**Background**

Builders of hatches, lift tables and dampers need a 24 V electric linear actuator: a unit that sits between two pins and pushes or pulls one part of the machine against the other. Their machines offer a battery supply and a reversing switch, with no controller and no position sensors. The product is trade equipment in the middle of the market. Cost matters, but so does a long time between repairs. Volume is about 5,000 a year.

**Goals**

- Push and pull 3,500 N along its axis.
- Make the full stroke under that load within 9 s, and run no faster than 20 mm/s unloaded.
- Hold the full load with the power off.
- Survive being driven into either end, or into an obstacle, with the switch held on, and reverse afterwards.
- Draw at most 12 A when running at full load, one minute in ten.
- Let the motor be changed without disturbing the rest of the drive.
- Leave the machine's radio remote control undisturbed.

**Constraints**

- Two parallel 12 h11 clevis pins, 250 mm apart retracted (within 2 mm) and 100 mm further extended (within 1 mm).
- Forks 26 mm wide at the rear and 23 mm at the front. Their cheeks are rounded at 15 mm radius about the pins, and nothing may reach further than that beyond either pin.
- From 115 mm ahead of the rear pin, all but the front fork passes through a 40 mm hole.
- Behind that, room from the push line is 170 mm one way and 35 mm the other along the pins; across them, 95 mm on the cable's side (the cable itself may run on past this) and 30 mm opposite.
- Two-core cable, 2 x 1.5 mm², 6.9 mm in diameter.
- Mass at most 3.2 kg.
- Splashes, and objects over 1 mm: IP44.

## Design

## Forces to design for

I size for 4,000 N, 14% above the brief. The machine has no limit switches, so hitting the ends is normal use, and the overload force governs strength.

| Case | Screw torque | Thrust |
|---|---|---|
| Rated | 3.6 N m | 4.0 kN |
| Current cut-off | 4.9 N m | 5.5 kN |
| Clutch slips, nominal | 6.0 N m | 6.7 kN |
| Clutch slips, upper estimate | 6.4 N m | 7.2 kN |

These thrusts assume a screw friction of 0.10.

## Where the motor can go

Retracted, the 250 mm is already spent: 23 from rear pin to housing, 55 for bearings and gear, 16 for the nut's body, 100 of stroke, 28.5 for the rod's bush and 27.5 to the front eye.

| Layout | Result |
|---|---|
| Motor in line | Its 74 mm makes 324 mm between pins |
| Motor alongside the tube | With its gear 55 mm ahead of the rear pin, it reaches at least 129 mm, inside the 40 mm zone |
| Motor at right angles | The lid ends 101 mm ahead of the rear pin |

The right angle wins. The motor stands parallel to the pins, where there is most room, 23 mm to one side of the screw.

## Holding without power

A ball screw of the same lead needs about 1.4 N m (4,000 x 0.002 / 2π / 0.9), but it runs back under load and needs a brake. A sliding screw needs 3.6 N m and holds by friction. At 10% duty I accept the loss.

Tr12 x 3 would hold only above a friction of 0.088, which greased bronze may not give. Tr12 x 2 has a lead angle of 3.3° and holds down to 0.056. Retracted, where the screw's run-out lies inside the nut, about 11.5 full turns still engage, so flank pressure is at most 4,000 / (34.6 x 11.5) = 10 N/mm². Two lugs on the nut slide in the tube's keyways and stop it turning.

## Speed from one gear stage

A two-start worm and 26 teeth give 13:1. At 5,100 rpm the screw advances 5,100 / 13 x 2 / 60 = 13 mm/s. A single-start worm on the same wheel would halve that and take 15 s. With a worm friction of 0.06 the mesh is about 75% efficient, so the motor gives 3.6 / 13 / 0.75 = 0.37 N m, about its rated point.

The worm has its own ball bearing and bush. The motor's cross pin floats in a slot in the worm's head and passes torque alone, so the motor lifts out and leaves the mesh in place.

## Hitting the end with the switch held on

The nut stops against the socket's web or the rod bush's sleeve. Neither turns, so the nut doesn't jam like a nut against a bolt head.

Limit switches would protect the ends but not against an obstacle. A current cut-off alone leaves the armature's run-on to the threads. I use both a cut-off, at 14.2 A after a 0.1 s delay, and a slip clutch on the wheel's two faces. Three nested disc springs press two linings with 2,040 N: 2 x 0.12 x 2,040 x 0.0123 m = 6.0 N m. The clutch fits between the screw's bearings.

## The thrust path

Two angular contact bearings carry the screw, with the clutch hub as their spacer. Push ends in the housing's rear shoulder. Pull passes through the tube socket and slotted ring into the housing's front thread. The gear teeth carry no axial load from the rod.

Where it carries thrust, the screw is thinnest at its 8.6 mm journal relief: 7,200 / 58 = 124 N/mm², against a yield of about 340 for C45. The lock nut's preload and fatigue at this notch are still to be worked out. At the outer stop the tube is thinnest at its mouth: 7,200 / 139 = 52 N/mm².

## Materials and processes at 5,000 a year

| Pieces | Material | Process and what it asks |
|---|---|---|
| Housing | Aluminium A380 | Die-cast, then bored and threaded; draft, cored neck |
| Rear lug | Stainless 304 | Investment-cast; thicker toward the stud that feeds it |
| Lead screw | C45 | Turned, thread cut; run-outs and centre holes |
| Worm | 42CrMo4 | Turned, nitrided, flanks polished |
| Worm wheel | Bronze CuSn12 | Turned and hobbed |
| Drive nut, tip guide, rod bush | Bronze CuSn12 | Turned; nut milled round its lugs |
| Clutch hub | C45 | Turned |
| Pressure plate | C45 | Laser-cut |
| Tube socket, slotted ring | 11SMnPb30 | Turned and plated |
| Outer tube | S235 | Drawn tube, threaded, broached, chromed |
| Push rod, rod end | Stainless 304, 303 | Tube and bar, turned and polished |
| Motor plate | 6061-T6 | Turned and drilled |
| Motor cover, lid | PC-ABS V0 | Injection-moulded; 2.5 mm cover wall, draft |
| Nose cap | TPU | Injection-moulded; a bead soft enough to strip |
| Cover gasket | NBR | Die-cut |
| Filter board | FR4 | Etched and soldered |

The volume repays a die for the housing. Iron would weigh about 2.7 times as much for the same shape, and the mass is limited.

I buy the motor, bearings, worm bush, disc springs, linings, seals, cable gland and fasteners.

## Closing it against splash

The rod's O-ring is squeezed 16%, the socket's and lid's 23%, and the cover gasket 20%. A soft cap wipes the rod ahead of its seal. The board carries a choke in each lead and suppressors across the motor.

## Assembly from the screw outward

1. Press in the worm bush, screw in the rear lug with its lock nut, and lay in the bearing shim.
2. Stack bearings, hub, wheel and springs on the screw and tighten the lock nut. Add socket, drive nut, tip guide and rod.
3. Push this unit, greased, into the barrel. Fit the ring, tube, rod bush, cap and rod end, turn the eyes parallel, then tighten the ring.
4. Turn the worm into mesh. Clamp gasket and cover under the motor plate.
5. Fit motor, gland and board, wire them and close the lid.
6. Run the gear in under rising load, then drive into both stops.

## Check against the brief

| Target | Verdict |
|---|---|
| 3,500 N both ways | Thrust met: 0.32 N m of the motor's rated 0.36. Strength of housing, lug, nut and threads not yet worked out |
| Stroke within 9 s | Met: 7.7 s at 4,000 N |
| 20 mm/s unloaded | Met: 16 mm/s at 6,300 rpm |
| Hold unpowered | Met above a friction of 0.056; under vibration, to be tested |
| Ends and obstacles | Open: cut-off to be set below the worn clutch's slip, then tested |
| 12 A at full load | Met: under 10.5 A at 3,500 N |
| One minute in ten | Motor rated for it; heat in the closed cover to be tested |
| Motor change | Met: lid, board, gland and two bolts come off first |
| Radio interference | To be tested |
| Pins and stroke | Met: 250 and 100 mm nominal; setting the lug upright shifts the first by at most 0.75 mm. Eyes of 12 H8 and E8 clear the h11 pins |
| Forks | Met: 25 mm wide in 26 and 22 in 23, 13 of 15 mm beyond each pin |
| 40 mm zone | Met: 34 mm at the nose cap |
| Room at the rear | Met: 150 of 170 and 30 of 35 mm along the pins, 85.5 of 95 and 25 of 30 mm across |
| Cable | Met: gland takes 3 to 7 mm |
| 3.2 kg | Met: 2.75 kg estimated |
| IP44 | To be tested, with the rod moving |
| Cost and time between repairs | Not costed; life to be tested |

Weak spots still open:

- The wheel's flanks are plain helical and touch the worm in spots when new. The run-in must widen them, which needs proving; failing that, the hob must be fed radially.
- A clutch at its lower estimate, 5.2 N m, falls to about 4.7 N m after 0.2 mm of wear. It could then slip before the cut-off acts, leaving the motor's thermal cut-out as the backup. The cut-off must come down to about 13 A, or 4.4 N m.
- A slicker screw raises the thrust at which the clutch slips, to 9.7 kN at a friction of 0.06 and the upper estimate of 6.4 N m. The thrust path must be recalculated for that.
- Only about 0.8 mm of metal parts the worm's room from the socket's seat. The 20 mm room must be cored narrower round the 15.4 mm worm.
- The rod displaces 38 cm³ per stroke and there is no breather, so pressure changes work on the seals. If the IP44 test finds water drawn in, a breather must be added.
- After a cut-off the supply must be interrupted before the unit runs again. A reversing switch does this.

design.py (build123d, millimetres) builds the pieces and their assembly, and ends with product, the parts list, where each made piece names the folder of its shop programs. Its other words: bodies: what moves as one, the first standing still; joins: how the copies of a body hold; joints: a tree, each at 0 in the pose drawn; after: joints that move first; flexible: thin and springy; stops: copies that meet at the end of a range; couples: gears, screws, belts and cables; cables: drawn only; order: each copy with the way it comes from, and how far; show: about six seconds of the product at work; stands: false if it is held, hung or bolted down; mounted: what a wall, door or bench holds; along: threaded on before the wire is fixed; carries: the load of its use; yearly: how many are made in a year; spec: the ratings, loads, sizes and flows of such a product; harnesses: wires and cables with their ends, holds and runs, cut to length; fills: oil, gas, sand, potting or vacuum in a vessel, not drawn. Part 1 of 2:

FILE: design.py
"""Right-angle electric rod actuator: 24 V motor, worm gear, slip clutch, self-locking screw and current cut-off; 100 stroke, 4000 N."""
from math import acos, atan, cos, degrees, pi, radians, sin, tan

from build123d import *


# Stations along the screw (_AT, _END) count forward from the motor's axis; heights (_Z) count up from the screw's axis.
# Round pieces are revolved from lists of (diameter, z).
AXIS_HEIGHT, CENTRES, STROKE, RETRACTED, THRUST = 30, 23, 100, 250, 4000
EYE_D, EYE_EDGE = 12, 13  # both eyes take 12 pins: H8 in front, E8 behind

# Housing
BARREL_D, BARREL_FRONT, BARREL_REAR, REAR_FACE_W, BARREL_CHAMFER = 50, 29, -32, 29, 0.5
NECK_D, NECK_TOP_Z, NECK_WALL, NECK_BLEND_R, DRAFT, CORE_DRAFT = 53, 29, 3, 1, 1, 2
GEAR_ROOM_D, WORM_ROOM_D, WORM_TUBE_D, WORM_FOOT_D, SCREW_RIB_W = 38, 20, 33.5, 27, 8
BUSH_D, BUSH_OD, BUSH_L, BUSH_TOP_Z = 8, 12, 10, -13
PLATE_SCREW_R, PLATE_SCREW_ANGLES, PLATE_TAP_DEPTH, PLATE_DRILL_DEPTH = 21, (60, 180, 300), 7.1, 8.3
RING_THREAD, RING_BORE, RING_L, RING_SLOT_W, RING_SLOT_DEPTH = 44, 36.2, 7.5, 5, 2.5
LUG_THREAD, COARSE_PITCH, FINE_PITCH = 24, 1.5, 1

# Rear lug
REAR_EYE_AT, LUG_T, LUG_BOSS_D, LUG_BOSS_H, REAR_EYE_D = -55, 15, 19, 25, EYE_D + 0.05
LUG_STUD_L, LUG_NECK_L, LUG_HOLLOW_D, LUG_HOLLOW_L, LUG_NUT_FLATS, LUG_NUT_T, LUG_BREAK = 9, 6.5, 19.5, 7, 30, 4, 0.3

# Worm gear, 13 to 1, axial pitch 4; the worm's thread is 0.11 thin for backlash
TEETH, STARTS, MODULE, HELIX, PRESSURE_ANGLE, TIP_CLEARANCE = 26, 2, 1.25, 11, 20, 0.3
WORM_D, WORM_ROOT_D, WORM_LEAD, WORM_L, WORM_GAP = 15.4, 9.7, 8, 23, 0.95
WHEEL_D, WHEEL_W, WHEEL_PITCH_R = 36.2, 8.7, TEETH * WORM_LEAD / STARTS / 2 / pi
WORM_TIP_Z, WORM_NECK_D, WORM_COLLAR_D, WORM_COLLAR_Z, WORM_TOP_Z = -22.5, 9.5, 17.5, 17.5, 36.5
WORM_BORE_D, WORM_BORE_L, WORM_SLOT_W, WORM_SLOT_DEPTH, WORM_PIN_Z = 8.2, 10.5, 3.2, 5, 33.5

# Ball bearing 6902 takes the worm's thrust both ways: collar and circlip DIN 471 hold it inside, housing and motor plate outside
WORM_HEAD_D, WORM_BEARING_OD, WORM_BEARING_W, WORM_BEARING_Z, WORM_SHOULDER_D = 15, 28, 7, 19.5, 24.5
CLIP_Z, CLIP_T, CLIP_GROOVE_D = WORM_BEARING_Z + WORM_BEARING_W, 1, 14.3

# Clutch: three nested disc springs press two bonded linings with 2040 N, and the wheel slips at 6 N m; 4000 N takes 3.6 N m.
# The springs sit on the flat of their curve, so they need no setting: 0.2 of wear costs 10%
HUB_D, HUB_FLATS, HUB_FLANGE_T, PRESSURE_D, PRESSURE_T, WASHER_T = 16, 14, 3, 32, 2.5, 2
FRICTION_D, LINING_BORE, LINING_T, BOND_T = 31, 17, 1, 0.1
SPRINGS, SPRING_OD, SPRING_ID, SPRING_T, SPRING_CONE = 3, 31.5, 16.3, 0.8, 0.3
FLANGE_AT = WHEEL_W / 2 + BOND_T + LINING_T
PRESSURE_AT = -FLANGE_AT - PRESSURE_T
HUB_AT = PRESSURE_AT - SPRINGS * SPRING_T - SPRING_CONE
PLATE_HOLE_D, PLATE_HOLE_FLATS = HUB_D + 0.3, HUB_FLATS + 0.3
KEY_W, KEY_L, KEYSEAT_DEPTH, KEYWAY_DEPTH = 3, 16, 1.8, 1.4  # DIN 6885

# Bearings 7200 and lead screw ISO 2904 Tr12x2, whose lead angle of 3.3 degrees holds the load even when greased
JOURNAL_D, BEARING_OD, BEARING_W, FRONT_BEARING_AT, SHOULDER_D, OUTER_SHOULDER_D, SHIM_T = 10, 30, 9, 10, 15, 25, 0.5
REAR_BEARING_AT = HUB_AT - WASHER_T - BEARING_W
SEAT_AT = REAR_BEARING_AT - SHIM_T  # a shim, picked at assembly, sets the end play to 0.02 to 0.1
COLLAR_AT, COLLAR_END, COLLAR_FLATS = FRONT_BEARING_AT + BEARING_W, 22.5, 13
SCREW_D, SCREW_ROOT_D, LEAD, FLANK, SCREW_GAP, SCREW_REAR, SCREW_RELIEF_D, SCREW_RELIEF_L = 12, 9.5, 2, 15, 0.68, -28.5, 9.4, 4
NUT_AT, NUT_L, NUT_BODY_L, NUT_BODY_D, NUT_BORE, NUT_ROOT_D = 23, 28, 16, 25.7, 10, 12.5
NUT_LUG_D, NUT_LUG_W, NUT_CUTTER, NUT_MOUTH_D = 28.6, 4.8, 6, 13
GUIDE_AT, GUIDE_D, GUIDE_L, TIP_D, PIN_D, CENTRE_DEPTH = NUT_AT + NUT_L + STROKE + 1, 16.7, 9, 8, 3, 2.2

# Rod, tube and nose
ROD_D, ROD_END_L, ROD_CHAMFER = 22, 35, 1.5
ROD_BORE, ROD_THREAD, ROD_STUD_L, ROD_THREAD_L = 17, 18, 11, 13
ROD_AT, ROD_END_AT = NUT_AT + NUT_BODY_L, REAR_EYE_AT + RETRACTED + EYE_EDGE - ROD_END_L
ROD_L = ROD_END_AT - ROD_AT
TUBE_D, TUBE_END, SOCKET_END, SOCKET_NOSE_D, SOCKET_CONE_L = 33, 162, 37, 36, 6
TUBE_AT, TUBE_BORE, TUBE_THREAD_L, KEYWAY_W, KEYWAY_SPAN = NUT_AT, 26, 9, 5, 29
SOCKET_AT, SOCKET_D, SOCKET_SEAL_AT, SOCKET_GROOVE_D, SOCKET_GROOVE_W, SOCKET_BORE = 11, 41, 15, 38.7, 2.1, 21
RING_AT = BARREL_FRONT - RING_L
CAP_D, CAP_BAND_L, CAP_STEP_D, CAP_STEP_L, CAP_CONE_D, CAP_L = 34, 4.5, 32.5, 7, 30, 12.5
MOUTH_D, MOUTH_L, ROD_BUSH_BORE, ROD_BUSH_LAND_AT, SEAL_BORE, SEAL_AT, SEAL_W = 30, 9, 22.1, 150, 26.2, 156, 3.4
NOSE_D, NOSE_L, NOSE_SLOT_W, NOSE_SLOT_DEPTH, SNAP_D, SNAP_W = 28, 5.5, 4, 2, 26.6, 2

# Cover and lid: (height, half width, half length) where the outline turns
GASKET_T, GASKET_FITTED, WALL, FLOOR_HOLE_D, M4_CLEAR = 1.5, 1.2, 2.5, 33.5, 4.5
COVER_Z = NECK_TOP_Z + GASKET_FITTED
COVER_FOOT, COVER_WAIST, COVER_SHOULDER, COVER_RIM = (COVER_Z, 34, 34), (79, 36, 36), (101, 37, 43.5), (143.5, 37.7, 44.3)
LID_SKIRT, LID_TOP, LID_EDGE_R = (134, 39.7, 46.3), (150, 39.3, 45.9), 6.5
LID_SCREWS, LID_RECESS_D, LID_SEAT_Z, LID_WASHER_T = (39, 65), 6.5, 146, 0.5
POST_D, PILOT_D, PILOT_DEPTH, LID_CORD, LID_GROOVE_W, LID_GROOVE_DEPTH = 5.8, 2.3, 13, 1.5, 2, 1.15
GATE_POCKET_W, GATE_POCKET_GAP = 7, 0.6
GLAND_Z, GLAND_FACE, GLAND_L = 119, 39, 23.5
GLAND_THREAD, GLAND_BOSS_D, GLAND_PAD, GLAND_GRIP_AT, CABLE_D = 12, 17, 34, 12, 6.9

# Motor, its plate and the board with filter and cut-off
MOTOR_D, MOTOR_L, MOTOR_SPIGOT_D, MOTOR_SPIGOT_H, SHIELD_D, SHIELD_L, SHAFT_D, SHAFT_L, TIE_R = 61.5, 74, 22, 2, 58, 4, 8, 12, 25
PLATE_D, PLATE_T = 61, 6.5
PLATE_Z = COVER_Z + WALL
MOTOR_Z = PLATE_Z + PLATE_T
LEADS_X, MOTOR_VOLTS, MOTOR_AMPS, CUT_OFF_AMPS = 27, 24, 10.5, 14.2
BOARD_T, BOARD_Z, BOARD_SCREWS, BOARD_HOLE_D = 2, 119, 74, 3.2
BOARD_CORNERS = [(18, 7), (27, 7), (27, 18), (4, 40.5)]  # of one quarter; the wires come up through the notches
BOARD_OUTLINE = [(a * x, b * y) for a, b in ((1, 1), (-1, 1), (-1, -1), (1, -1)) for x, y in BOARD_CORNERS[::a * b]]

# Places of the screws, about the motor's axis
PLATE_SCREWS = [(PLATE_SCREW_R * cos(radians(a)), PLATE_SCREW_R * sin(radians(a))) for a in PLATE_SCREW_ANGLES]
TIE_BOLTS = [(0, TIE_R), (0, -TIE_R)]
LID_POSTS = [(x * LID_SCREWS[0] / 2, y * LID_SCREWS[1] / 2) for x in (1, -1) for y in (1, -1)]
BOARD_POSTS = [(0, BOARD_SCREWS / 2), (0, -BOARD_SCREWS / 2)]

ON_BASE = (Align.CENTER, Align.CENTER, Align.MIN)


def half(*points, plane=Plane.XZ):
    """A half section through (diameter, z) points, to be revolved."""
    return Face(Wire.make_polygon([plane.from_local_coords((d / 2, z)) for d, z in points]))


def band(d0, d1, z0, z1, plane=Plane.XZ):
    """The half section of a plain ring or groove."""
    return half((d0, z0), (d1, z0), (d1, z1), (d0, z1), plane=plane)


def taper(length, angle):
    """What a diameter loses over a drafted length."""
    return 2 * length * tan(radians(angle))


def centre(z, way):
    """The centre hole that the tailstock leaves in an end."""
    return [(0, z + way * CENTRE_DEPTH), (taper(CENTRE_DEPTH, 30), z)]


def groove_turn(root_d, mouth_d, root_w, flank, lead):
    """One turn of a right-handed thread groove that starts on +X at z = 0."""
    mouth_w = root_w + abs(mouth_d - root_d) * tan(radians(flank))
    section = half((root_d, -root_w / 2), (mouth_d, -mouth_w / 2), (mouth_d, mouth_w / 2), (root_d, root_w / 2))
    return Solid.sweep(section, Wire([Edge.make_helix(lead, lead, root_d / 2)]), is_frenet=True)


def oval(row, inset=0.0):
    """The outline of the cover or lid at one (height, half width, half length)."""
    z, a, b = row
    return Face(Wire([Edge.make_ellipse(b - inset, a - inset, Plane((0, 0, z), x_dir=(0, 1, 0)))]))


# ---- Housing and rear lug: the screw's axis is Y, the neck's is upright at x = -CENTRES
ALONG = Plane((0, 0, 0), x_dir=(1, 0, 0), z_dir=(0, 0, -1))  # half sections about the screw's axis, by stations
NECK = Plane.XZ.shift_origin((-CENTRES, 0, 0))
NECK_AXIS = Axis((-CENTRES, 0, 0), (0, 0, 1))
HOUSING_BORE = [(RING_THREAD + 0.6, BARREL_FRONT), (RING_THREAD, BARREL_FRONT - 0.3), (RING_THREAD, RING_AT - 2), (RING_THREAD - 1.08 * COARSE_PITCH, RING_AT - 2),
                (SOCKET_D, RING_AT - 4), (SOCKET_D, SOCKET_AT)]  # the socket's O-ring passes clear of the thread, into a cone
RING_RELIEF = (RING_THREAD + 0.2, RING_AT - 2, RING_AT + 0.5)
GEAR_ROOM = [(GEAR_ROOM_D, SOCKET_AT), (GEAR_ROOM_D - taper(SOCKET_AT - HUB_AT + 1, 1.5), HUB_AT - 1)]
BEARING_SEAT = [(BEARING_OD + 1, HUB_AT - 1), (BEARING_OD, HUB_AT - 1.5), (BEARING_OD, SEAT_AT), (OUTER_SHOULDER_D, SEAT_AT),
                (LUG_THREAD, SEAT_AT - 0.5), (LUG_THREAD, BARREL_REAR)]


def barrel_plan():
    """The barrel seen from above: its rear corners are bevelled toward the lug."""
    w, r = REAR_FACE_W / 2, BARREL_D / 2 + 1
    corners = [(r, -BARREL_FRONT - 1), (r, -BARREL_REAR - r + w), (w, -BARREL_REAR)]
    return Face(Wire.make_polygon(corners + [(-x, y) for x, y in reversed(corners)]))


def housing_casting(stock=0.0):
    """The housing as it leaves the die, without the cores of barrel and worm; stock lies on the front face and the neck's top."""
    top, wall_d = NECK_TOP_Z + stock, NECK_D - taper(NECK_TOP_Z, DRAFT) - 2 * NECK_WALL
    lean = taper(NECK_TOP_Z, CORE_DRAFT)
    with BuildPart() as barrel:
        revolve(half((0, BARREL_FRONT + stock), (BARREL_D, BARREL_FRONT + stock), (BARREL_D, BARREL_REAR), (0, BARREL_REAR), plane=ALONG), Axis.Y)
        fillet(barrel.edges().filter_by(GeomType.CIRCLE).sort_by(Axis.Y)[-1], 1)
        extrude(barrel_plan(), BARREL_D, both=True, mode=Mode.INTERSECT)
    with BuildPart() as neck:
        revolve(half((0, -AXIS_HEIGHT), (NECK_D - taper(AXIS_HEIGHT, DRAFT), -AXIS_HEIGHT), (NECK_D, 0), (NECK_D - taper(top, DRAFT), top), (0, top), plane=NECK), NECK_AXIS)
        fillet(neck.edges().sort_by(Axis.Z)[0], 1)
    with BuildPart() as cores:  # from above and below to a web at the parting
        with BuildSketch(Plane((-CENTRES, 0, NECK_TOP_Z + 1))) as pockets:
            Circle(wall_d / 2)
            Circle(WORM_TUBE_D / 2, mode=Mode.SUBTRACT)
            with PolarLocations(PLATE_SCREW_R, len(PLATE_SCREWS), PLATE_SCREW_ANGLES[0]):
                Rectangle(2 * SCREW_RIB_W, SCREW_RIB_W, mode=Mode.SUBTRACT)
            fillet(pockets.vertices(), 2)
        extrude(amount=0.5 - NECK_TOP_Z, taper=CORE_DRAFT)
        revolve(half((BUSH_OD + 7, -AXIS_HEIGHT), (wall_d, -AXIS_HEIGHT), (wall_d - lean, -2.5), (wall_d - lean - 2, -1.5), (WORM_FOOT_D + 2, -1.5), (WORM_FOOT_D, -2.5),
                     (WORM_FOOT_D - 1, BUSH_TOP_Z - 1), (BUSH_OD + 8, BUSH_TOP_Z - 4), plane=NECK), NECK_AXIS)
        add(barrel.part, mode=Mode.SUBTRACT)
    with BuildPart() as casting:
        add([barrel.part, neck.part])
        fillet(casting.edges().filter_by(GeomType.BSPLINE).filter_by_position(Axis.Y, -NECK_D / 2, NECK_D / 2), NECK_BLEND_R)
        add([cores.part, rib_core(), rear_groove()], mode=Mode.SUBTRACT)
    return casting.part


def rib_core():
    """Hollows the one deep rib from below."""
    return Solid.make_cone(2.8, 2, WORM_BEARING_Z, Plane((-CENTRES - WORM_TUBE_D / 2 - 1, 0, -2)))


def rear_groove():
    """Cores out the metal round the rear bearing."""
    floor, inner, outer = HUB_AT - 5, BEARING_OD + 4, BARREL_D - 2 * NECK_WALL
    lean = taper(floor - BARREL_REAR, CORE_DRAFT)
    return Solid.revolve(half((inner, BARREL_REAR), (outer, BARREL_REAR), (outer - lean, floor - 1), (outer - lean - 2, floor), (inner + lean + 2, floor), (inner + lean, floor - 1), plane=ALONG), 360, Axis.Y)


def worm_room():
    """The cored room for the worm, its bearing and its bush."""
    floor, seat, mouth = BUSH_TOP_Z - BUSH_L - 2, WORM_BEARING_Z + 0.5, NECK_TOP_Z + 1
    return Solid.revolve(half((0, mouth), (WORM_BEARING_OD - 0.5, mouth), (WORM_BEARING_OD - 1.2, seat), (WORM_SHOULDER_D + 0.1, seat), (WORM_ROOM_D, 0),
                              (WORM_ROOM_D - 3, BUSH_TOP_Z), (BUSH_OD - 0.4, BUSH_TOP_Z), (BUSH_OD - 1.2, floor), (0, floor), plane=NECK), 360, NECK_AXIS)


def make_housing():
    with BuildPart() as housing:
        add(housing_casting())
        add(worm_room(), mode=Mode.SUBTRACT)
        chamfer(housing.faces().sort_by(Axis.Y)[0].edges(), BARREL_CHAMFER)
        revolve(half((0, BARREL_FRONT), *HOUSING_BORE, *GEAR_ROOM, *BEARING_SEAT, (0, BARREL_REAR), plane=ALONG), Axis.Y, mode=Mode.SUBTRACT)
        revolve(band(RING_THREAD - 2, *RING_RELIEF, plane=ALONG), Axis.Y, mode=Mode.SUBTRACT)
        with Locations((-CENTRES, 0, WORM_BEARING_Z)):
            Cylinder(WORM_BEARING_OD / 2, NECK_TOP_Z - WORM_BEARING_Z, align=ON_BASE, mode=Mode.SUBTRACT)
        with Locations((-CENTRES, 0, BUSH_TOP_Z - BUSH_L)):
            Cylinder(BUSH_OD / 2, BUSH_L, align=ON_BASE, mode=Mode.SUBTRACT)
        with Locations(*[(x - CENTRES, y, NECK_TOP_Z) for x, y in PLATE_SCREWS]):
            Hole(2, PLATE_TAP_DEPTH)
            Hole(1.65, PLATE_DRILL_DEPTH)
    return housing.part


LUG_EYE_Z = REAR_EYE_AT - BARREL_REAR
LUG_STUD = [(LUG_THREAD - 2, LUG_STUD_L), (LUG_THREAD, LUG_STUD_L - 1), (LUG_THREAD, -LUG_NECK_L)]
LUG_RELIEF = (LUG_THREAD - 2, -LUG_NECK_L, 2 - LUG_NECK_L)


def lug_body(stock=0.0):
    """The blade behind the stud, without the eye, whose axis is Y; z = 0 at the housing's rear face."""
    root = stock - LUG_NECK_L
    with BuildPart() as lug:
        with BuildSketch(Plane.XZ):
            with Locations((0, LUG_EYE_Z)):
                Circle(EYE_EDGE)
                Rectangle(2 * EYE_EDGE, root - LUG_EYE_Z, align=(Align.CENTER, Align.MIN))
        extrude(amount=LUG_T / 2, both=True)
        fillet([e for e in lug.edges() if abs(abs(e.center().Y) - LUG_T / 2) < 0.01 and e.center().Z < root - 1], 2)
        with Locations((0, 0, LUG_EYE_Z)):
            Cylinder(LUG_BOSS_D / 2, LUG_BOSS_H, rotation=(90, 0, 0))
        fillet([e for e in lug.edges().filter_by(GeomType.CIRCLE) if abs(e.radius - LUG_BOSS_D / 2) < 0.01], 1.4)
        revolve(half((0, root), (LUG_THREAD, root), (LUG_THREAD, -LUG_NECK_L - 0.5), (LUG_T - 1, -LUG_NECK_L - 4.5), (0, -LUG_NECK_L - 4.5)), Axis.Z)
    return lug.part


def make_rear_lug():
    """It is turned in its M24x1.5 until the eye stands upright, and a nut locks it there. The hollow clears the screw's end."""
    with BuildPart() as lug:
        add(lug_body())
        revolve(half((0, -LUG_NECK_L), (0, LUG_STUD_L), *LUG_STUD), Axis.Z)
        with Locations((0, 0, LUG_STUD_L)):
            Hole(LUG_HOLLOW_D / 2, LUG_HOLLOW_L)
        revolve(band(LUG_RELIEF[0], LUG_THREAD, *LUG_RELIEF[1:]), Axis.Z, mode=Mode.SUBTRACT)
        chamfer(lug.edges().filter_by_position(Axis.Z, LUG_RELIEF[2] - 0.1, LUG_RELIEF[2] + 0.1).sort_by(SortBy.RADIUS)[-1], LUG_BREAK)
        with Locations(Plane.XZ * Pos(0, LUG_EYE_Z)):
            Hole(REAR_EYE_D / 2)
        chamfer(lug.edges(Select.LAST).filter_by(GeomType.CIRCLE), LUG_BREAK)
    return lug.part


# ---- The drive: round pieces stand along Z
SCREW_JOURNAL = [(JOURNAL_D - 1.4, SCREW_REAR), (JOURNAL_D, SCREW_REAR + 0.7), (JOURNAL_D, COLLAR_AT), (SHOULDER_D, COLLAR_AT), (SHOULDER_D, COLLAR_END)]
SCREW_BLANK = [(TIP_D - 1.03, GUIDE_AT + GUIDE_L), (TIP_D - 0.03, GUIDE_AT + GUIDE_L - 0.5), (TIP_D - 0.03, GUIDE_AT), (SCREW_RELIEF_D, GUIDE_AT), (SCREW_D, GUIDE_AT - 1.3), (SCREW_D, COLLAR_END)]
SCREW_RELIEFS = [(JOURNAL_D - 1.4, REAR_BEARING_AT - 0.5, REAR_BEARING_AT + 1.5), (SCREW_RELIEF_D, COLLAR_END, COLLAR_END + SCREW_RELIEF_L)]
STOP_PIN_AT = GUIDE_AT + GUIDE_L / 2


def make_lead_screw():
    """z is the station. A spanner holds the collar's flats while the lock nut is tightened on its M10x1."""
    turn = groove_turn(SCREW_ROOT_D, SCREW_D + 0.4, SCREW_GAP, FLANK, LEAD)
    with BuildPart() as screw:
        revolve(half(*centre(SCREW_REAR, 1), *SCREW_JOURNAL, *reversed(centre(GUIDE_AT + GUIDE_L, -1) + SCREW_BLANK)), Axis.Z)
        for d, z0, z1 in SCREW_RELIEFS:
            revolve(band(d, SCREW_D, z0, z1), Axis.Z, mode=Mode.SUBTRACT)
        with Locations(*[(0, 0, z) for z in range(NUT_AT + LEAD, GUIDE_AT + 1, LEAD)]):
            add(turn, mode=Mode.SUBTRACT)
        with Locations((0, COLLAR_FLATS / 2 + 1, COLLAR_AT), (0, -COLLAR_FLATS / 2 - 1, COLLAR_AT)):
            Box(SHOULDER_D, 2, COLLAR_END - COLLAR_AT, align=ON_BASE, mode=Mode.SUBTRACT)
        with BuildSketch(Plane.YZ.offset(JOURNAL_D / 2 - KEYSEAT_DEPTH)):
            SlotOverall(KEY_L, KEY_W, rotation=90)
        extrude(amount=KEY_W, mode=Mode.SUBTRACT)
        with Locations(Plane.YZ * Pos(0, STOP_PIN_AT)):
            Hole(PIN_D / 2)
    return screw.part


NUT_OUTSIDE = [(ROD_THREAD - 1.4, NUT_L), (ROD_THREAD, NUT_L - 0.7), (ROD_THREAD, NUT_BODY_L), (NUT_LUG_D - 1, NUT_BODY_L), (NUT_LUG_D, NUT_BODY_L - 0.5), (NUT_LUG_D, 0)]
NUT_MOUTH = [(NUT_MOUTH_D, 0), (NUT_BORE, (NUT_MOUTH_D - NUT_BORE) / 2)]  # countersunk past the thread's root, at both ends
NUT_RELIEF = (ROD_THREAD - 1.4, NUT_BODY_L, NUT_BODY_L + 2)
NUT_CORNER = (TUBE_BORE / 2, (NUT_LUG_W + NUT_CUTTER) / 2)


def make_drive_nut():
    """It stops on faces that don't turn, the socket's and the rod bush's, so it can't lock like a nut on a bolt.
    Two lugs ride in the tube's keyways; the cutter leaves a hollow beside each."""
    turn = groove_turn(NUT_ROOT_D, NUT_BORE - 0.4, SCREW_GAP, FLANK, LEAD)
    with BuildPart() as nut:
        revolve(half(*NUT_MOUTH, *[(d, NUT_L - z) for d, z in reversed(NUT_MOUTH)], *NUT_OUTSIDE), Axis.Z)
        revolve(band(NUT_RELIEF[0], ROD_THREAD, *NUT_RELIEF[1:]), Axis.Z, mode=Mode.SUBTRACT)
        with BuildSketch():
            Circle(NUT_LUG_D)
            Circle(NUT_BODY_D / 2, mode=Mode.SUBTRACT)
            Rectangle(3 * NUT_LUG_D, NUT_LUG_W, mode=Mode.SUBTRACT)
            with GridLocations(2 * NUT_CORNER[0], 2 * NUT_CORNER[1], 2, 2):
                Circle(NUT_CUTTER / 2)
        extrude(amount=NUT_BODY_L, mode=Mode.SUBTRACT)
        with Locations(*[(0, 0, z + LEAD / 2) for z in range(-2 * LEAD, NUT_L, LEAD)]):
            add(turn, mode=Mode.SUBTRACT)
    return nut.part


GUIDE_OUTSIDE = [(GUIDE_D - 1, 0), (GUIDE_D, 0.5), (GUIDE_D, GUIDE_L)]


def make_tip_guide():
    """Centres the screw in the rod; it is pinned on a plain spigot, and takes no thrust."""
    with BuildPart() as guide:
        revolve(half((TIP_D, GUIDE_L), (TIP_D, 0), *GUIDE_OUTSIDE), Axis.Z)
        with Locations(Plane.YZ * Pos(0, GUIDE_L / 2)):
            Hole(PIN_D / 2)
    return guide.part


HUB_SEAT = [(HUB_D - 0.65, HUB_AT), (HUB_D - 0.05, HUB_AT + 0.3), (HUB_D - 0.05, FLANGE_AT), (FRICTION_D, FLANGE_AT), (FRICTION_D, FLANGE_AT + HUB_FLANGE_T)]
HUB_NOSE = [(SHOULDER_D, FRONT_BEARING_AT), (SHOULDER_D, FLANGE_AT + HUB_FLANGE_T), (FRICTION_D - 1, FLANGE_AT + HUB_FLANGE_T), (FRICTION_D, FLANGE_AT + HUB_FLANGE_T - 0.5)]
HUB_FLAT_L = -WHEEL_W / 2 - HUB_AT


def make_clutch_hub():
    """z is the station. It is also the spacer that carries the thrust between the bearings."""
    with BuildPart() as hub:
        revolve(half((JOURNAL_D, HUB_AT), *HUB_SEAT[:-1], *reversed(HUB_NOSE), (JOURNAL_D, FRONT_BEARING_AT)), Axis.Z)
        Box(JOURNAL_D / 2 + KEYWAY_DEPTH, KEY_W, 3 * FRONT_BEARING_AT, align=(Align.MIN, Align.CENTER, Align.CENTER), mode=Mode.SUBTRACT)
        with Locations((0, HUB_FLATS / 2 + 1, HUB_AT), (0, -HUB_FLATS / 2 - 1, HUB_AT)):
            Box(HUB_D, 2, HUB_FLAT_L, align=ON_BASE, mode=Mode.SUBTRACT)
    return hub.part


def make_pressure_plate():
    with BuildPart() as plate:
        with BuildSketch():
            Circle(PRESSURE_D / 2)
        extrude(amount=PRESSURE_T)
        with BuildSketch():
            Circle(PLATE_HOLE_D / 2)
            Rectangle(2 * HUB_D, PLATE_HOLE_FLATS, mode=Mode.INTERSECT)
        extrude(amount=PRESSURE_T, mode=Mode.SUBTRACT)
    return plate.part


WHEEL_RIM = [(WHEEL_D - 1, WHEEL_W / 2), (WHEEL_D, WHEEL_W / 2 - 0.5)]
THROAT_R = WORM_ROOT_D / 2 + TIP_CLEARANCE


def tooth_gap(length):
    """One involute gap, twisted to the worm's lead angle."""
    pressure = atan(tan(radians(PRESSURE_ANGLE)) / cos(radians(HELIX)))
    root, twist = WHEEL_PITCH_R - 1.25 * MODULE, length * tan(radians(HELIX)) / WHEEL_PITCH_R

    def flank(r, side):
        roll = acos(min(WHEEL_PITCH_R * cos(pressure) / r, 1))
        angle = side * (pi / 2 / TEETH + tan(roll) - roll - tan(pressure) + pressure) + twist / 2
        return Vector(-r * cos(angle), r * sin(angle), -length / 2)

    left, right = [[flank(root + (WHEEL_D / 2 + 0.3 - root) * k / 6, side) for k in range(7)] for side in (1, -1)]
    section = Face(Wire([Spline(left), Line(left[-1], right[-1]), Spline(right[::-1]), Line(right[0], left[0])]))
    return Solid.extrude_linear_with_rotation(section, (0, 0, -length / 2), (0, 0, length), degrees(twist))


def make_worm_wheel():
    """The rim is throated round the worm. The hob feeds along the axis, so the flanks are helical; they bed in to the worm in the run-in."""
    gap = tooth_gap(WHEEL_W + 1)
    with BuildPart() as wheel:
        revolve(half((HUB_D, WHEEL_W / 2), *WHEEL_RIM, *[(d, -z) for d, z in reversed(WHEEL_RIM)], (HUB_D, -WHEEL_W / 2)), Axis.Z)
        Torus(CENTRES, THROAT_R, mode=Mode.SUBTRACT)
        with PolarLocations(0, TEETH, 180 / TEETH):
            add(gap, mode=Mode.SUBTRACT)
    return wheel.part


WORM_CREST_Z = (WORM_L - WORM_D + WORM_NECK_D) / 2
WORM_TIP = [(BUSH_D - 1.03, WORM_TIP_Z), (BUSH_D - 0.03, WORM_TIP_Z + 0.5), (BUSH_D - 0.03, -WORM_L / 2), (WORM_NECK_D, -WORM_L / 2), (WORM_D, -WORM_CREST_Z), (WORM_D, WORM_CREST_Z)]
WORM_SEAT_D = WORM_HEAD_D + 0.01  # 15 m5
WORM_HEAD = [(WORM_HEAD_D - 1, WORM_TOP_Z), (WORM_SEAT_D, WORM_TOP_Z - 0.5), (WORM_SEAT_D, WORM_BEARING_Z), (WORM_COLLAR_D, WORM_BEARING_Z), (WORM_COLLAR_D, WORM_COLLAR_Z)]
CLIP_GROOVE = (CLIP_GROOVE_D, CLIP_Z, CLIP_Z + CLIP_T + 0.1)


def make_worm():
    """z is the height. Two starts. The motor's cross pin floats in the slot, and passes torque alone."""
    turn = groove_turn(WORM_ROOT_D, WORM_D + 0.4, WORM_GAP, PRESSURE_ANGLE, WORM_LEAD)
    with BuildPart() as worm:
        revolve(half(*centre(WORM_TIP_Z, 1), *WORM_TIP, (WORM_NECK_D, WORM_L / 2), (WORM_NECK_D, WORM_COLLAR_Z), (0, WORM_COLLAR_Z)), Axis.Z)
        for start in range(STARTS):
            with Locations(*[(0, 0, (k + start / STARTS) * WORM_LEAD) for k in range(-2, 2)]):
                add(turn, mode=Mode.SUBTRACT)
        floor = WORM_TOP_Z - WORM_BORE_L
        revolve(half(*WORM_HEAD, (0, WORM_COLLAR_Z), (0, floor), (WORM_BORE_D, floor), (WORM_BORE_D, WORM_TOP_Z)), Axis.Z)
        revolve(band(CLIP_GROOVE[0], WORM_SEAT_D, *CLIP_GROOVE[1:]), Axis.Z, mode=Mode.SUBTRACT)
        with Locations((0, 0, WORM_TOP_Z)):
            Box(WORM_COLLAR_D, WORM_SLOT_W, 2 * WORM_SLOT_DEPTH, mode=Mode.SUBTRACT)
    return worm.part


# ---- Tube and rod: z is the station, but ring, rod, rod end and cap have their own zero
SOCKET_NOSE = [(TUBE_D + 0.8, SOCKET_END), (SOCKET_NOSE_D, SOCKET_END - SOCKET_CONE_L), (SOCKET_NOSE_D, RING_AT), (SOCKET_D - 0.65, RING_AT), (SOCKET_D - 0.05, RING_AT - 0.3)]
SOCKET_FLANGE = [(SOCKET_D - 0.65, SOCKET_AT), (SOCKET_D - 0.05, SOCKET_AT + 0.3), (SOCKET_D - 0.05, RING_AT - 0.3)]
SOCKET_MOUTH = [(TUBE_D + 0.1, SOCKET_END), (TUBE_D + 0.1, TUBE_AT + TUBE_THREAD_L), (TUBE_D, TUBE_AT + TUBE_THREAD_L), (TUBE_D, TUBE_AT), (SOCKET_BORE, TUBE_AT)]
SOCKET_SEAT = [(BEARING_OD + 1, SOCKET_AT), (BEARING_OD, SOCKET_AT + 0.5), (BEARING_OD, COLLAR_AT), (OUTER_SHOULDER_D, COLLAR_AT), (SOCKET_BORE, COLLAR_AT + 1.5)]
SOCKET_RELIEF = (TUBE_D + 0.2, TUBE_AT, TUBE_AT + 2)
SOCKET_GROOVE = (SOCKET_GROOVE_D, SOCKET_SEAL_AT - SOCKET_GROOVE_W / 2, SOCKET_SEAL_AT + SOCKET_GROOVE_W / 2)


def make_tube_socket():
    """Holds the front bearing, and the tube in an M33x1 thread; the web between them is the inner stop."""
    with BuildPart() as socket:
        revolve(half(*SOCKET_FLANGE[:-1], *reversed(SOCKET_NOSE), *SOCKET_MOUTH, *reversed(SOCKET_SEAT)), Axis.Z)
        revolve(band(SOCKET_GROOVE[0], SOCKET_D, *SOCKET_GROOVE[1:]), Axis.Z, mode=Mode.SUBTRACT)
        revolve(band(TUBE_D, *SOCKET_RELIEF), Axis.Z, mode=Mode.SUBTRACT)
    return socket.part


RING_OUTSIDE = [(RING_THREAD - 1.6, RING_L), (RING_THREAD, RING_L - 0.8), (RING_THREAD, 0)]
RING_INSIDE = [(RING_BORE + 0.6, RING_L), (RING_BORE, RING_L - 0.3), (RING_BORE, 0)]


def make_slotted_ring():
    """M44x1.5, with two slots for a pin spanner."""
    with BuildPart() as ring:
        revolve(half(*RING_OUTSIDE, *reversed(RING_INSIDE)), Axis.Z)
        with Locations((0, 0, RING_L)):
            Box(RING_SLOT_W, 2 * RING_THREAD, 2 * RING_SLOT_DEPTH, mode=Mode.SUBTRACT)
    return ring.part


TUBE_ROOT = [(TUBE_D - 1.4, TUBE_AT), (TUBE_D, TUBE_AT + 0.7)]
ROD_BUSH_AT = TUBE_END - MOUTH_L
TUBE_MOUTH = [(MOUTH_D + 0.6, TUBE_END), (MOUTH_D, TUBE_END - 0.3), (MOUTH_D, ROD_BUSH_AT), (TUBE_BORE, ROD_BUSH_AT)]
MOUTH_RELIEF = (MOUTH_D + 0.2, ROD_BUSH_AT, ROD_BUSH_AT + 2)


def make_outer_tube():
    with BuildPart() as tube:
        revolve(half((TUBE_BORE, TUBE_AT), *TUBE_ROOT, (TUBE_D, TUBE_END), *TUBE_MOUTH), Axis.Z)
        revolve(band(MOUTH_D, *MOUTH_RELIEF), Axis.Z, mode=Mode.SUBTRACT)
        Box(KEYWAY_SPAN, KEYWAY_W, TUBE_END, align=ON_BASE, mode=Mode.SUBTRACT)  # two keyways
    return tube.part


ROD_MOUTH = [(ROD_THREAD + 0.6, 0), (ROD_THREAD, 0.3), (ROD_THREAD, ROD_THREAD_L), (ROD_BORE, ROD_THREAD_L)]
ROD_LEAD_IN = [(ROD_D - 0.9, ROD_L), (ROD_D, ROD_L - 1.2)]


def make_push_rod():
    """Drawn tube, M18x1 in both ends. The seal slides on over its front cone before the rod end is fitted."""
    with BuildPart() as rod:
        revolve(half(*ROD_LEAD_IN, (ROD_D, 0), *ROD_MOUTH, *[(d, ROD_L - z) for d, z in reversed(ROD_MOUTH)]), Axis.Z)
    return rod.part


ROD_STUD = [(ROD_THREAD - 1.4, -ROD_STUD_L), (ROD_THREAD, 0.7 - ROD_STUD_L), (ROD_THREAD, 0), (ROD_D - 0.4, 0), (ROD_D, 0.5)]
ROD_STUD_RELIEF = (ROD_THREAD - 1.4, -2, 0)
ROD_TIP = [(ROD_D - 2 * ROD_CHAMFER, ROD_END_L), (ROD_D, ROD_END_L - ROD_CHAMFER)]


def make_rod_end():
    with BuildPart() as end:
        revolve(half((0, -ROD_STUD_L), *ROD_STUD, *reversed(ROD_TIP), (0, ROD_END_L)), Axis.Z)
        revolve(band(ROD_STUD_RELIEF[0], ROD_THREAD, *ROD_STUD_RELIEF[1:]), Axis.Z, mode=Mode.SUBTRACT)
        with Locations(Plane.XZ * Pos(0, ROD_END_L - EYE_EDGE)):
            Hole(EYE_D / 2)
    return end.part


STOP_AT, NOSE_END = ROD_AT + STROKE, TUBE_END + NOSE_L
ROD_BUSH_OUTSIDE = [(NUT_BODY_D, STOP_AT), (NUT_BODY_D, ROD_BUSH_AT), (MOUTH_D - 1.4, ROD_BUSH_AT), (MOUTH_D, ROD_BUSH_AT + 0.7), (MOUTH_D, TUBE_END)]
ROD_BUSH_NOSE = [(SNAP_D, NOSE_END), (NOSE_D, NOSE_END - 1), (NOSE_D, TUBE_END)]
ROD_BUSH_INSIDE = [(ROD_D + 0.5, STOP_AT), (ROD_D + 0.5, ROD_BUSH_LAND_AT - 1), (ROD_BUSH_BORE, ROD_BUSH_LAND_AT), (ROD_BUSH_BORE, NOSE_END)]
SNAP_GROOVE, SEAL_GROOVE = (SNAP_D, TUBE_END, TUBE_END + SNAP_W), (SEAL_BORE, SEAL_AT, SEAL_AT + SEAL_W)


def make_rod_bush():
    """Screwed into the tube (M30x1) by two slots, it guides the rod and holds its seal; its sleeve is the outer stop."""
    with BuildPart() as bush:
        revolve(half(*ROD_BUSH_OUTSIDE, *reversed(ROD_BUSH_INSIDE + ROD_BUSH_NOSE)), Axis.Z)
        revolve(band(SNAP_GROOVE[0], NOSE_D, *SNAP_GROOVE[1:]), Axis.Z, mode=Mode.SUBTRACT)
        revolve(band(ROD_D, *SEAL_GROOVE), Axis.Z, mode=Mode.SUBTRACT)
        with Locations((0, 0, NOSE_END)):
            Box(NOSE_SLOT_W, 2 * NOSE_D, 2 * NOSE_SLOT_DEPTH, mode=Mode.SUBTRACT)
    return bush.part


CAP_INSIDE = [(ROD_D - 0.2, CAP_L), (ROD_D - 0.2, CAP_L - 0.6), (ROD_D + 3.5, NOSE_L + 0.1), (NOSE_D - 0.1, NOSE_L + 0.1), (NOSE_D, SNAP_W), (SNAP_D + 0.1, SNAP_W),
              (SNAP_D + 0.1, 0.8), (NOSE_D, 0)]


def make_nose_cap():
    """z = 0 at the tube's end. A soft wiper: its lip presses on the rod, and its bead snaps over the rod bush's nose."""
    with BuildPart() as cap:
        revolve(half(*CAP_INSIDE, (CAP_D, 0), (CAP_D - taper(CAP_BAND_L, DRAFT), CAP_BAND_L), (CAP_STEP_D, CAP_BAND_L), (CAP_STEP_D, CAP_STEP_L), (CAP_CONE_D, CAP_STEP_L),
                     (ROD_D + 1.5, CAP_L)), Axis.Z)
        rims = cap.edges().filter_by(GeomType.CIRCLE).filter_by_position(Axis.Z, 1, CAP_L)
        fillet([e for e in rims if e.radius > CAP_D / 2 - 0.2], 0.5)
        fillet([e for e in rims if abs(e.radius - CAP_STEP_D / 2) < 0.1 and e.center().Z > CAP_BAND_L + 1], 1)
    return cap.part


# ---- Motor side: about the motor's axis, z is the height
def make_cover_gasket():
    with BuildPart() as gasket:
        with BuildSketch():
            Circle(NECK_D / 2)
            Circle(FLOOR_HOLE_D / 2, mode=Mode.SUBTRACT)
            with Locations(*PLATE_SCREWS):
                Circle(M4_CLEAR / 2, mode=Mode.SUBTRACT)
        extrude(amount=GASKET_T)
    return gasket.part


def cover_body(inset=0.0):
    """Round below, oval above, with an eased shoulder between."""
    z0, z1 = COVER_WAIST[0], COVER_SHOULDER[0]
    ease = [0, 0.1, 0.28, 0.5, 0.72, 0.9, 1]
    rows = [(z0 + (z1 - z0) * k / 6, COVER_WAIST[1] + (COVER_SHOULDER[1] - COVER_WAIST[1]) * k / 6, COVER_WAIST[2] + (COVER_SHOULDER[2] - COVER_WAIST[2]) * f) for k, f in enumerate(ease)]
    with BuildPart() as body:
        loft([oval((COVER_Z + inset, *COVER_FOOT[1:]), inset), oval(COVER_WAIST, inset)])
        fillet(body.edges().sort_by(Axis.Z)[0], 0.6 if inset else 2)
        loft([oval(row, inset) for row in rows])
        loft([oval(COVER_SHOULDER, inset), oval(COVER_RIM, inset)])
    return body.part


def cover_room():
    """The room in the cover, less its posts and the flat for the gland's nut."""
    with BuildPart() as room:
        add(cover_body(WALL))
        for posts, top in ((LID_POSTS, COVER_RIM[0]), (BOARD_POSTS, BOARD_Z)):
            with Locations(*[(x, y, COVER_WAIST[0]) for x, y in posts]):
                Cone((POST_D + taper(top - COVER_WAIST[0], 0.5)) / 2, POST_D / 2, top - COVER_WAIST[0], align=ON_BASE, mode=Mode.SUBTRACT)
        with BuildSketch(Plane.XY.offset(COVER_WAIST[0])):
            with GridLocations(0, BOARD_SCREWS + 10, 1, 2):
                Rectangle(2.4, 8)
        extrude(amount=BOARD_Z - 1 - COVER_WAIST[0], taper=0.5, mode=Mode.SUBTRACT)
        with Locations(Pos(-GLAND_PAD - 0.06, 0, GLAND_Z) * Rot(0, -0.5, 0)):
            Box(5, 30, 80, align=(Align.MAX, Align.CENTER, Align.CENTER), mode=Mode.SUBTRACT)
        for posts, top in ((LID_POSTS, COVER_RIM[0]), (BOARD_POSTS, BOARD_Z)):
            with Locations(*[(x, y, top - PILOT_DEPTH) for x, y in posts]):
                Cone(PILOT_D / 2 - 0.08, PILOT_D / 2 + 0.04, PILOT_DEPTH, align=ON_BASE)
    return room.part


GLAND_PLANE = Plane((-GLAND_FACE, 0, GLAND_Z), x_dir=(0, 0, 1), z_dir=(-1, 0, 0))


def gland_boss():
    return GLAND_PLANE * Solid.revolve(half((0, 0), (GLAND_BOSS_D, 0), (GLAND_BOSS_D + 0.5, -3.5), (0, -3.5)), 360, Axis.Z)


def gland_hole():
    return GLAND_PLANE * Solid.revolve(half((0, 0), (GLAND_THREAD + 0.3, 0), (GLAND_THREAD + 0.15, -7), (0, -7)), 360, Axis.Z)


def cover_holes():
    """Through the floor: the motor plate's hub and its three screws."""
    holes = [((0, 0), FLOOR_HOLE_D), *[(at, M4_CLEAR) for at in PLATE_SCREWS]]
    return [Solid.make_cylinder(d / 2, WALL, Plane((x, y, COVER_Z))) for (x, y), d in holes]


def make_motor_cover():
    with BuildPart() as cover:
        add([cover_body(), gland_boss()])
        add([cover_room(), gland_hole(), *cover_holes()], mode=Mode.SUBTRACT)
    return cover.part


LID_SEAL_INSET = LID_GROOVE_W / 2 + 0.2


def lid_body():
    with BuildPart() as body:
        loft([oval(LID_SKIRT), oval(LID_TOP)])
        fillet(body.edges().sort_by(Axis.Z)[-1], LID_EDGE_R)
    return body.part


def lid_room():
    """The skirt's room with a pocket at each end for the cover's gate scar, the groove for the seal and the hollow between the screw bosses."""
    z, a, b = COVER_RIM
    with BuildPart() as room:
        loft([oval(COVER_RIM, 4), oval((LID_TOP[0] - WALL, a, b), 4.5)])
        with Locations(*[(x, y, z) for x, y in LID_POSTS]):
            Cone(LID_RECESS_D / 2 + 1.6, LID_RECESS_D / 2 + 1.8, LID_TOP[0] - z, align=ON_BASE, mode=Mode.SUBTRACT)
        loft([oval((LID_SKIRT[0], a, b), -0.35), oval(COVER_RIM, -0.2)])
        with BuildSketch(Plane.XY.offset(z)):
            RectangleRounded(GATE_POCKET_W, 2 * (b + GATE_POCKET_GAP), 1)
        extrude(amount=LID_SKIRT[0] - z, taper=-0.5)
        edges = [oval(COVER_RIM, LID_SEAL_INSET + way * LID_GROOVE_W / 2).outer_wire() for way in (-1, 1)]
        extrude(Face(edges[0], edges[1:]), LID_GROOVE_DEPTH, dir=(0, 0, 1))
    return room.part


def lid_holes():
    hole = half((0, COVER_RIM[0]), (3.2, COVER_RIM[0]), (3.2, LID_SEAT_Z), (LID_RECESS_D - 0.2, LID_SEAT_Z), (LID_RECESS_D, LID_TOP[0]), (0, LID_TOP[0]))
    return [Pos(x, y) * Solid.revolve(hole, 360, Axis.Z) for x, y in LID_POSTS]


def make_lid():
    with BuildPart() as lid:
        add(lid_body())
        add([lid_room(), *lid_holes()], mode=Mode.SUBTRACT)
    return lid.part


HUB_H, PLATE_HUB_D, PLATE_END = PLATE_Z - NECK_TOP_Z, FLOOR_HOLE_D - 0.5, CLIP_Z + 0.05 - PLATE_Z
PLATE_UNDER = [(WORM_BEARING_OD - 0.63, PLATE_END), (WORM_BEARING_OD - 0.03, PLATE_END + 0.3), (WORM_BEARING_OD - 0.03, -HUB_H), (PLATE_HUB_D, -HUB_H), (PLATE_HUB_D, 0),
               (PLATE_D - 1, 0), (PLATE_D, 0.5)]
PLATE_BORE = [(WORM_SHOULDER_D, PLATE_END), (WORM_SHOULDER_D, PLATE_END + 2), (MOTOR_SPIGOT_D, PLATE_END + 3), (MOTOR_SPIGOT_D, PLATE_T)]
SINK_D, SINK_HEAD_D = 9.4, 8.96  # ISO 10642 M4


def make_motor_plate():
    """Its spigot centres the motor and shuts in the worm's bearing. Its hub seats on metal, while its rim clamps cover and gasket."""
    with BuildPart() as plate:
        revolve(half(*PLATE_UNDER, (PLATE_D, PLATE_T), *reversed(PLATE_BORE)), Axis.Z)
        with Locations(*[(x, y, PLATE_T) for x, y in PLATE_SCREWS]):
            CounterSinkHole(M4_CLEAR / 2, SINK_D / 2, counter_sink_angle=90)
        with Locations(*[(x, y, PLATE_T) for x, y in TIE_BOLTS]):
            Hole(2)
    return plate.part


def make_filter_board():
    with BuildPart() as board:
        with BuildSketch():
            Polygon(*BOARD_OUTLINE, align=None)
            with Locations(*BOARD_POSTS):
                Circle(BOARD_HOLE_D / 2, mode=Mode.SUBTRACT)
        extrude(amount=BOARD_T)
    return board.part


# ---- Bought parts
def turned(*points):
    with BuildPart() as part:
        revolve(half(*points), Axis.Z)
    return part.part


def make_ring(bore, outside, height):
    return turned((bore, 0), (outside, 0), (outside, height), (bore, height))


def make_pin(length):
    """A spring pin, as fitted."""
    return turned((PIN_D - 1.2, 0), (PIN_D - 0.3, 0), (PIN_D, 0.6), (PIN_D, length - 0.6), (PIN_D - 0.3, length), (PIN_D - 1.2, length))


def make_bearing_outer(bore, outside, width):
    """One solid with its balls and cage."""
    land = (bore + outside) / 2
    return turned((bore, 0.3), (land, 0.3), (land, 0), (outside, 0), (outside, width), (land, width), (land, width - 0.3), (bore, width - 0.3))


def make_disc_spring():
    """As fitted: pressed from 1.85 to 1.1."""
    cone = [(SPRING_ID, 0), (SPRING_ID + 1, 0), (SPRING_OD - 1, SPRING_CONE), (SPRING_OD, SPRING_CONE)]
    return turned(*cone, *[(d, z + SPRING_T) for d, z in reversed(cone)])


def make_circlip():
    with BuildPart() as clip:
        with BuildSketch():
            Circle(CLIP_GROOVE_D / 2 + 2.2)
            Circle(CLIP_GROOVE_D / 2, mode=Mode.SUBTRACT)
            Rectangle(WORM_HEAD_D, 1.5, align=(Align.MIN, Align.CENTER), mode=Mode.SUBTRACT)
        extrude(amount=CLIP_T)
    return clip.part


def make_key():
    with BuildPart() as key:
        with BuildSketch(Plane.YZ):
            SlotOverall(KEY_L, KEY_W, rotation=90)
        extrude(amount=KEY_W)
    return key.part


def make_nut(d, flats, height):
    with BuildPart() as nut:
        with BuildSketch():
            RegularPolygon(flats / 2, 6, major_radius=False)
        extrude(amount=height)
        revolve(half((d, 0), (flats, 0), (flats * 1.2, flats * 0.06), (flats * 1.2, height - flats * 0.06), (flats, height), (d, height)), Axis.Z, mode=Mode.INTERSECT)
    return nut.part


def make_socket_screw(head, d, length, key):
    with BuildPart() as screw:
        revolve(half(*head, (d, 0.5 - length), (d - 1, -length), (0, -length)), Axis.Z)
        with BuildSketch(Plane.XY.offset(head[0][1])):
            RegularPolygon(key / 2, 6, major_radius=False)
        extrude(amount=-0.5 * d, mode=Mode.SUBTRACT)
    return screw.part


def make_tapping_screw(length):
    with BuildPart() as screw:
        revolve(half((0, 2.4), (3.6, 2.4), (5.5, 1.4), (5.5, 0), (2.9, 0), (2.9, 2.3 - length), (0.6, -length), (0, -length)), Axis.Z)
        with Locations((0, 0, 2.4)):
            Box(3, 0.7, 2.6, mode=Mode.SUBTRACT)
            Box(0.7, 3, 2.6, mode=Mode.SUBTRACT)
    return screw.part


def make_o_ring(bore, cord):
    with BuildPart() as ring:
        Torus((bore + cord) / 2, cord / 2)
    return ring.part


def make_lid_seal():
    """An O-ring, laid in the lid's oval groove."""
    path = oval((0, *COVER_RIM[1:]), LID_SEAL_INSET).outer_wire()
    with BuildPart() as seal:
        with BuildSketch(Plane(path @ 0, z_dir=path % 0)):
            Circle(LID_CORD / 2)
        sweep(path=path)
    return seal.part

def make_motor():
    with BuildPart() as motor:
        revolve(half((SHAFT_D + 0.1, -MOTOR_SPIGOT_H), (MOTOR_SPIGOT_D - 0.03, -MOTOR_SPIGOT_H), (MOTOR_SPIGOT_D - 0.03, 0), (MOTOR_D, 0), (MOTOR_D, MOTOR_L - SHIELD_L),
                     (SHIELD_D, MOTOR_L - SHIELD_L), (SHIELD_D, MOTOR_L), (MOTOR_SPIGOT_D, MOTOR_L), (MOTOR_SPIGOT_D - 2, MOTOR_L + 2), (0, MOTOR_L + 2), (0, MOTOR_L - 2), (SHAFT_D + 0.1, MOTOR_L - 2)), Axis.Z)
        with Locations(*TIE_BOLTS):
            Hole(M4_CLEAR / 2)
    return motor.part


def make_motor_shaft():
    with BuildPart() as shaft:
        revolve(half((0, -SHAFT_L), (SHAFT_D - 1, -SHAFT_L), (SHAFT_D, 0.5 - SHAFT_L), (SHAFT_D, MOTOR_L - 2.1), (0, MOTOR_L - 2.1)), Axis.Z)
        with Locations(Plane.YZ * Pos(0, WORM_PIN_Z - MOTOR_Z)):
            Hole(PIN_D / 2)
    return shaft.part


def make_cable_gland():
    """M12x1.5, 14 across flats."""
    with BuildPart() as gland:
        revolve(half((CABLE_D, -8), (GLAND_THREAD, -8), (GLAND_THREAD, 0), (13.5, 0), (13.5, 10), (12, 10), (12, 11), (14.5, 11), (14.5, 13.8), (12, 13.8), (12, 15), (13.8, 15),
                     (13.8, GLAND_L), (CABLE_D, GLAND_L)), Axis.Z)
        fillet(gland.edges().group_by(Axis.Z)[-1].sort_by(SortBy.RADIUS)[-1], 2)
        add(Rot(0, 0, 30) * make_nut(GLAND_THREAD, 14, 3.5))
        add(Pos(0, 0, 15) * Rot(0, 0, 30) * make_nut(GLAND_THREAD, 14, 6.5))
    return gland.part


def station(s):
    """A place on the screw's axis, with z forward."""
    return Location((0, -s, AXIS_HEIGHT), (90, 0, 0))


def height(z, x=0, y=0):
    """A place about the motor's axis."""
    return Location((x - CENTRES, y, AXIS_HEIGHT + z))


if __name__ == "__main__":
    inner, outer = make_ring(JOURNAL_D, 17, BEARING_W), make_bearing_outer(17.1, BEARING_OD, BEARING_W)
    lining, disc_spring = make_ring(LINING_BORE, FRICTION_D, LINING_T), make_disc_spring()
    plate_screw = make_socket_screw([(0, 0), (SINK_HEAD_D, 0), (4, 2 - SINK_HEAD_D / 2)], 4, 16, 2.5)
    tie_bolt = make_socket_screw([(0, 4), (6.3, 4), (7, 3.6), (7, 0), (4, 0)], 4, 80, 3)
    tapping_screw, lid_washer = make_tapping_screw(13), make_ring(3, 6, LID_WASHER_T)
    across, gland = Rot(0, 90, 0), height(0) * GLAND_PLANE.location
    assembly = Compound(children=[
        Location((0, 0, AXIS_HEIGHT)) * make_housing(),  # Housing-1
        height(BUSH_TOP_Z - BUSH_L) * make_ring(BUSH_D + 0.02, BUSH_OD + 0.04, BUSH_L),  # Worm bush-1
        station(BARREL_REAR) * make_rear_lug(),  # Rear lug-1
        station(BARREL_REAR - LUG_NUT_T) * Rot(0, 0, 30) * make_nut(LUG_THREAD, LUG_NUT_FLATS, LUG_NUT_T),  # Lug nut-1
        station(0) * make_lead_screw(),  # Lead screw-1
        *[station(s) * inner for s in (FRONT_BEARING_AT, REAR_BEARING_AT)],  # Bearing inner
        *[station(s) * outer for s in (FRONT_BEARING_AT, REAR_BEARING_AT)],  # Bearing outer
        station(0) * Pos(JOURNAL_D / 2 - KEYSEAT_DEPTH, 0) * make_key(),  # Key-1
        station(0) * make_clutch_hub(),  # Clutch hub-1
        station(0) * make_worm_wheel(),  # Worm wheel-1
        *[station(s) * lining for s in (FLANGE_AT - LINING_T, -FLANGE_AT)],  # Clutch lining
        station(PRESSURE_AT) * make_pressure_plate(),  # Pressure plate-1
        *[station(PRESSURE_AT - SPRING_CONE - (k + 1) * SPRING_T) * disc_spring for k in range(SPRINGS)],  # Disc spring
        station(HUB_AT - WASHER_T) * make_ring(10.5, 20, WASHER_T),  # Clutch washer-1
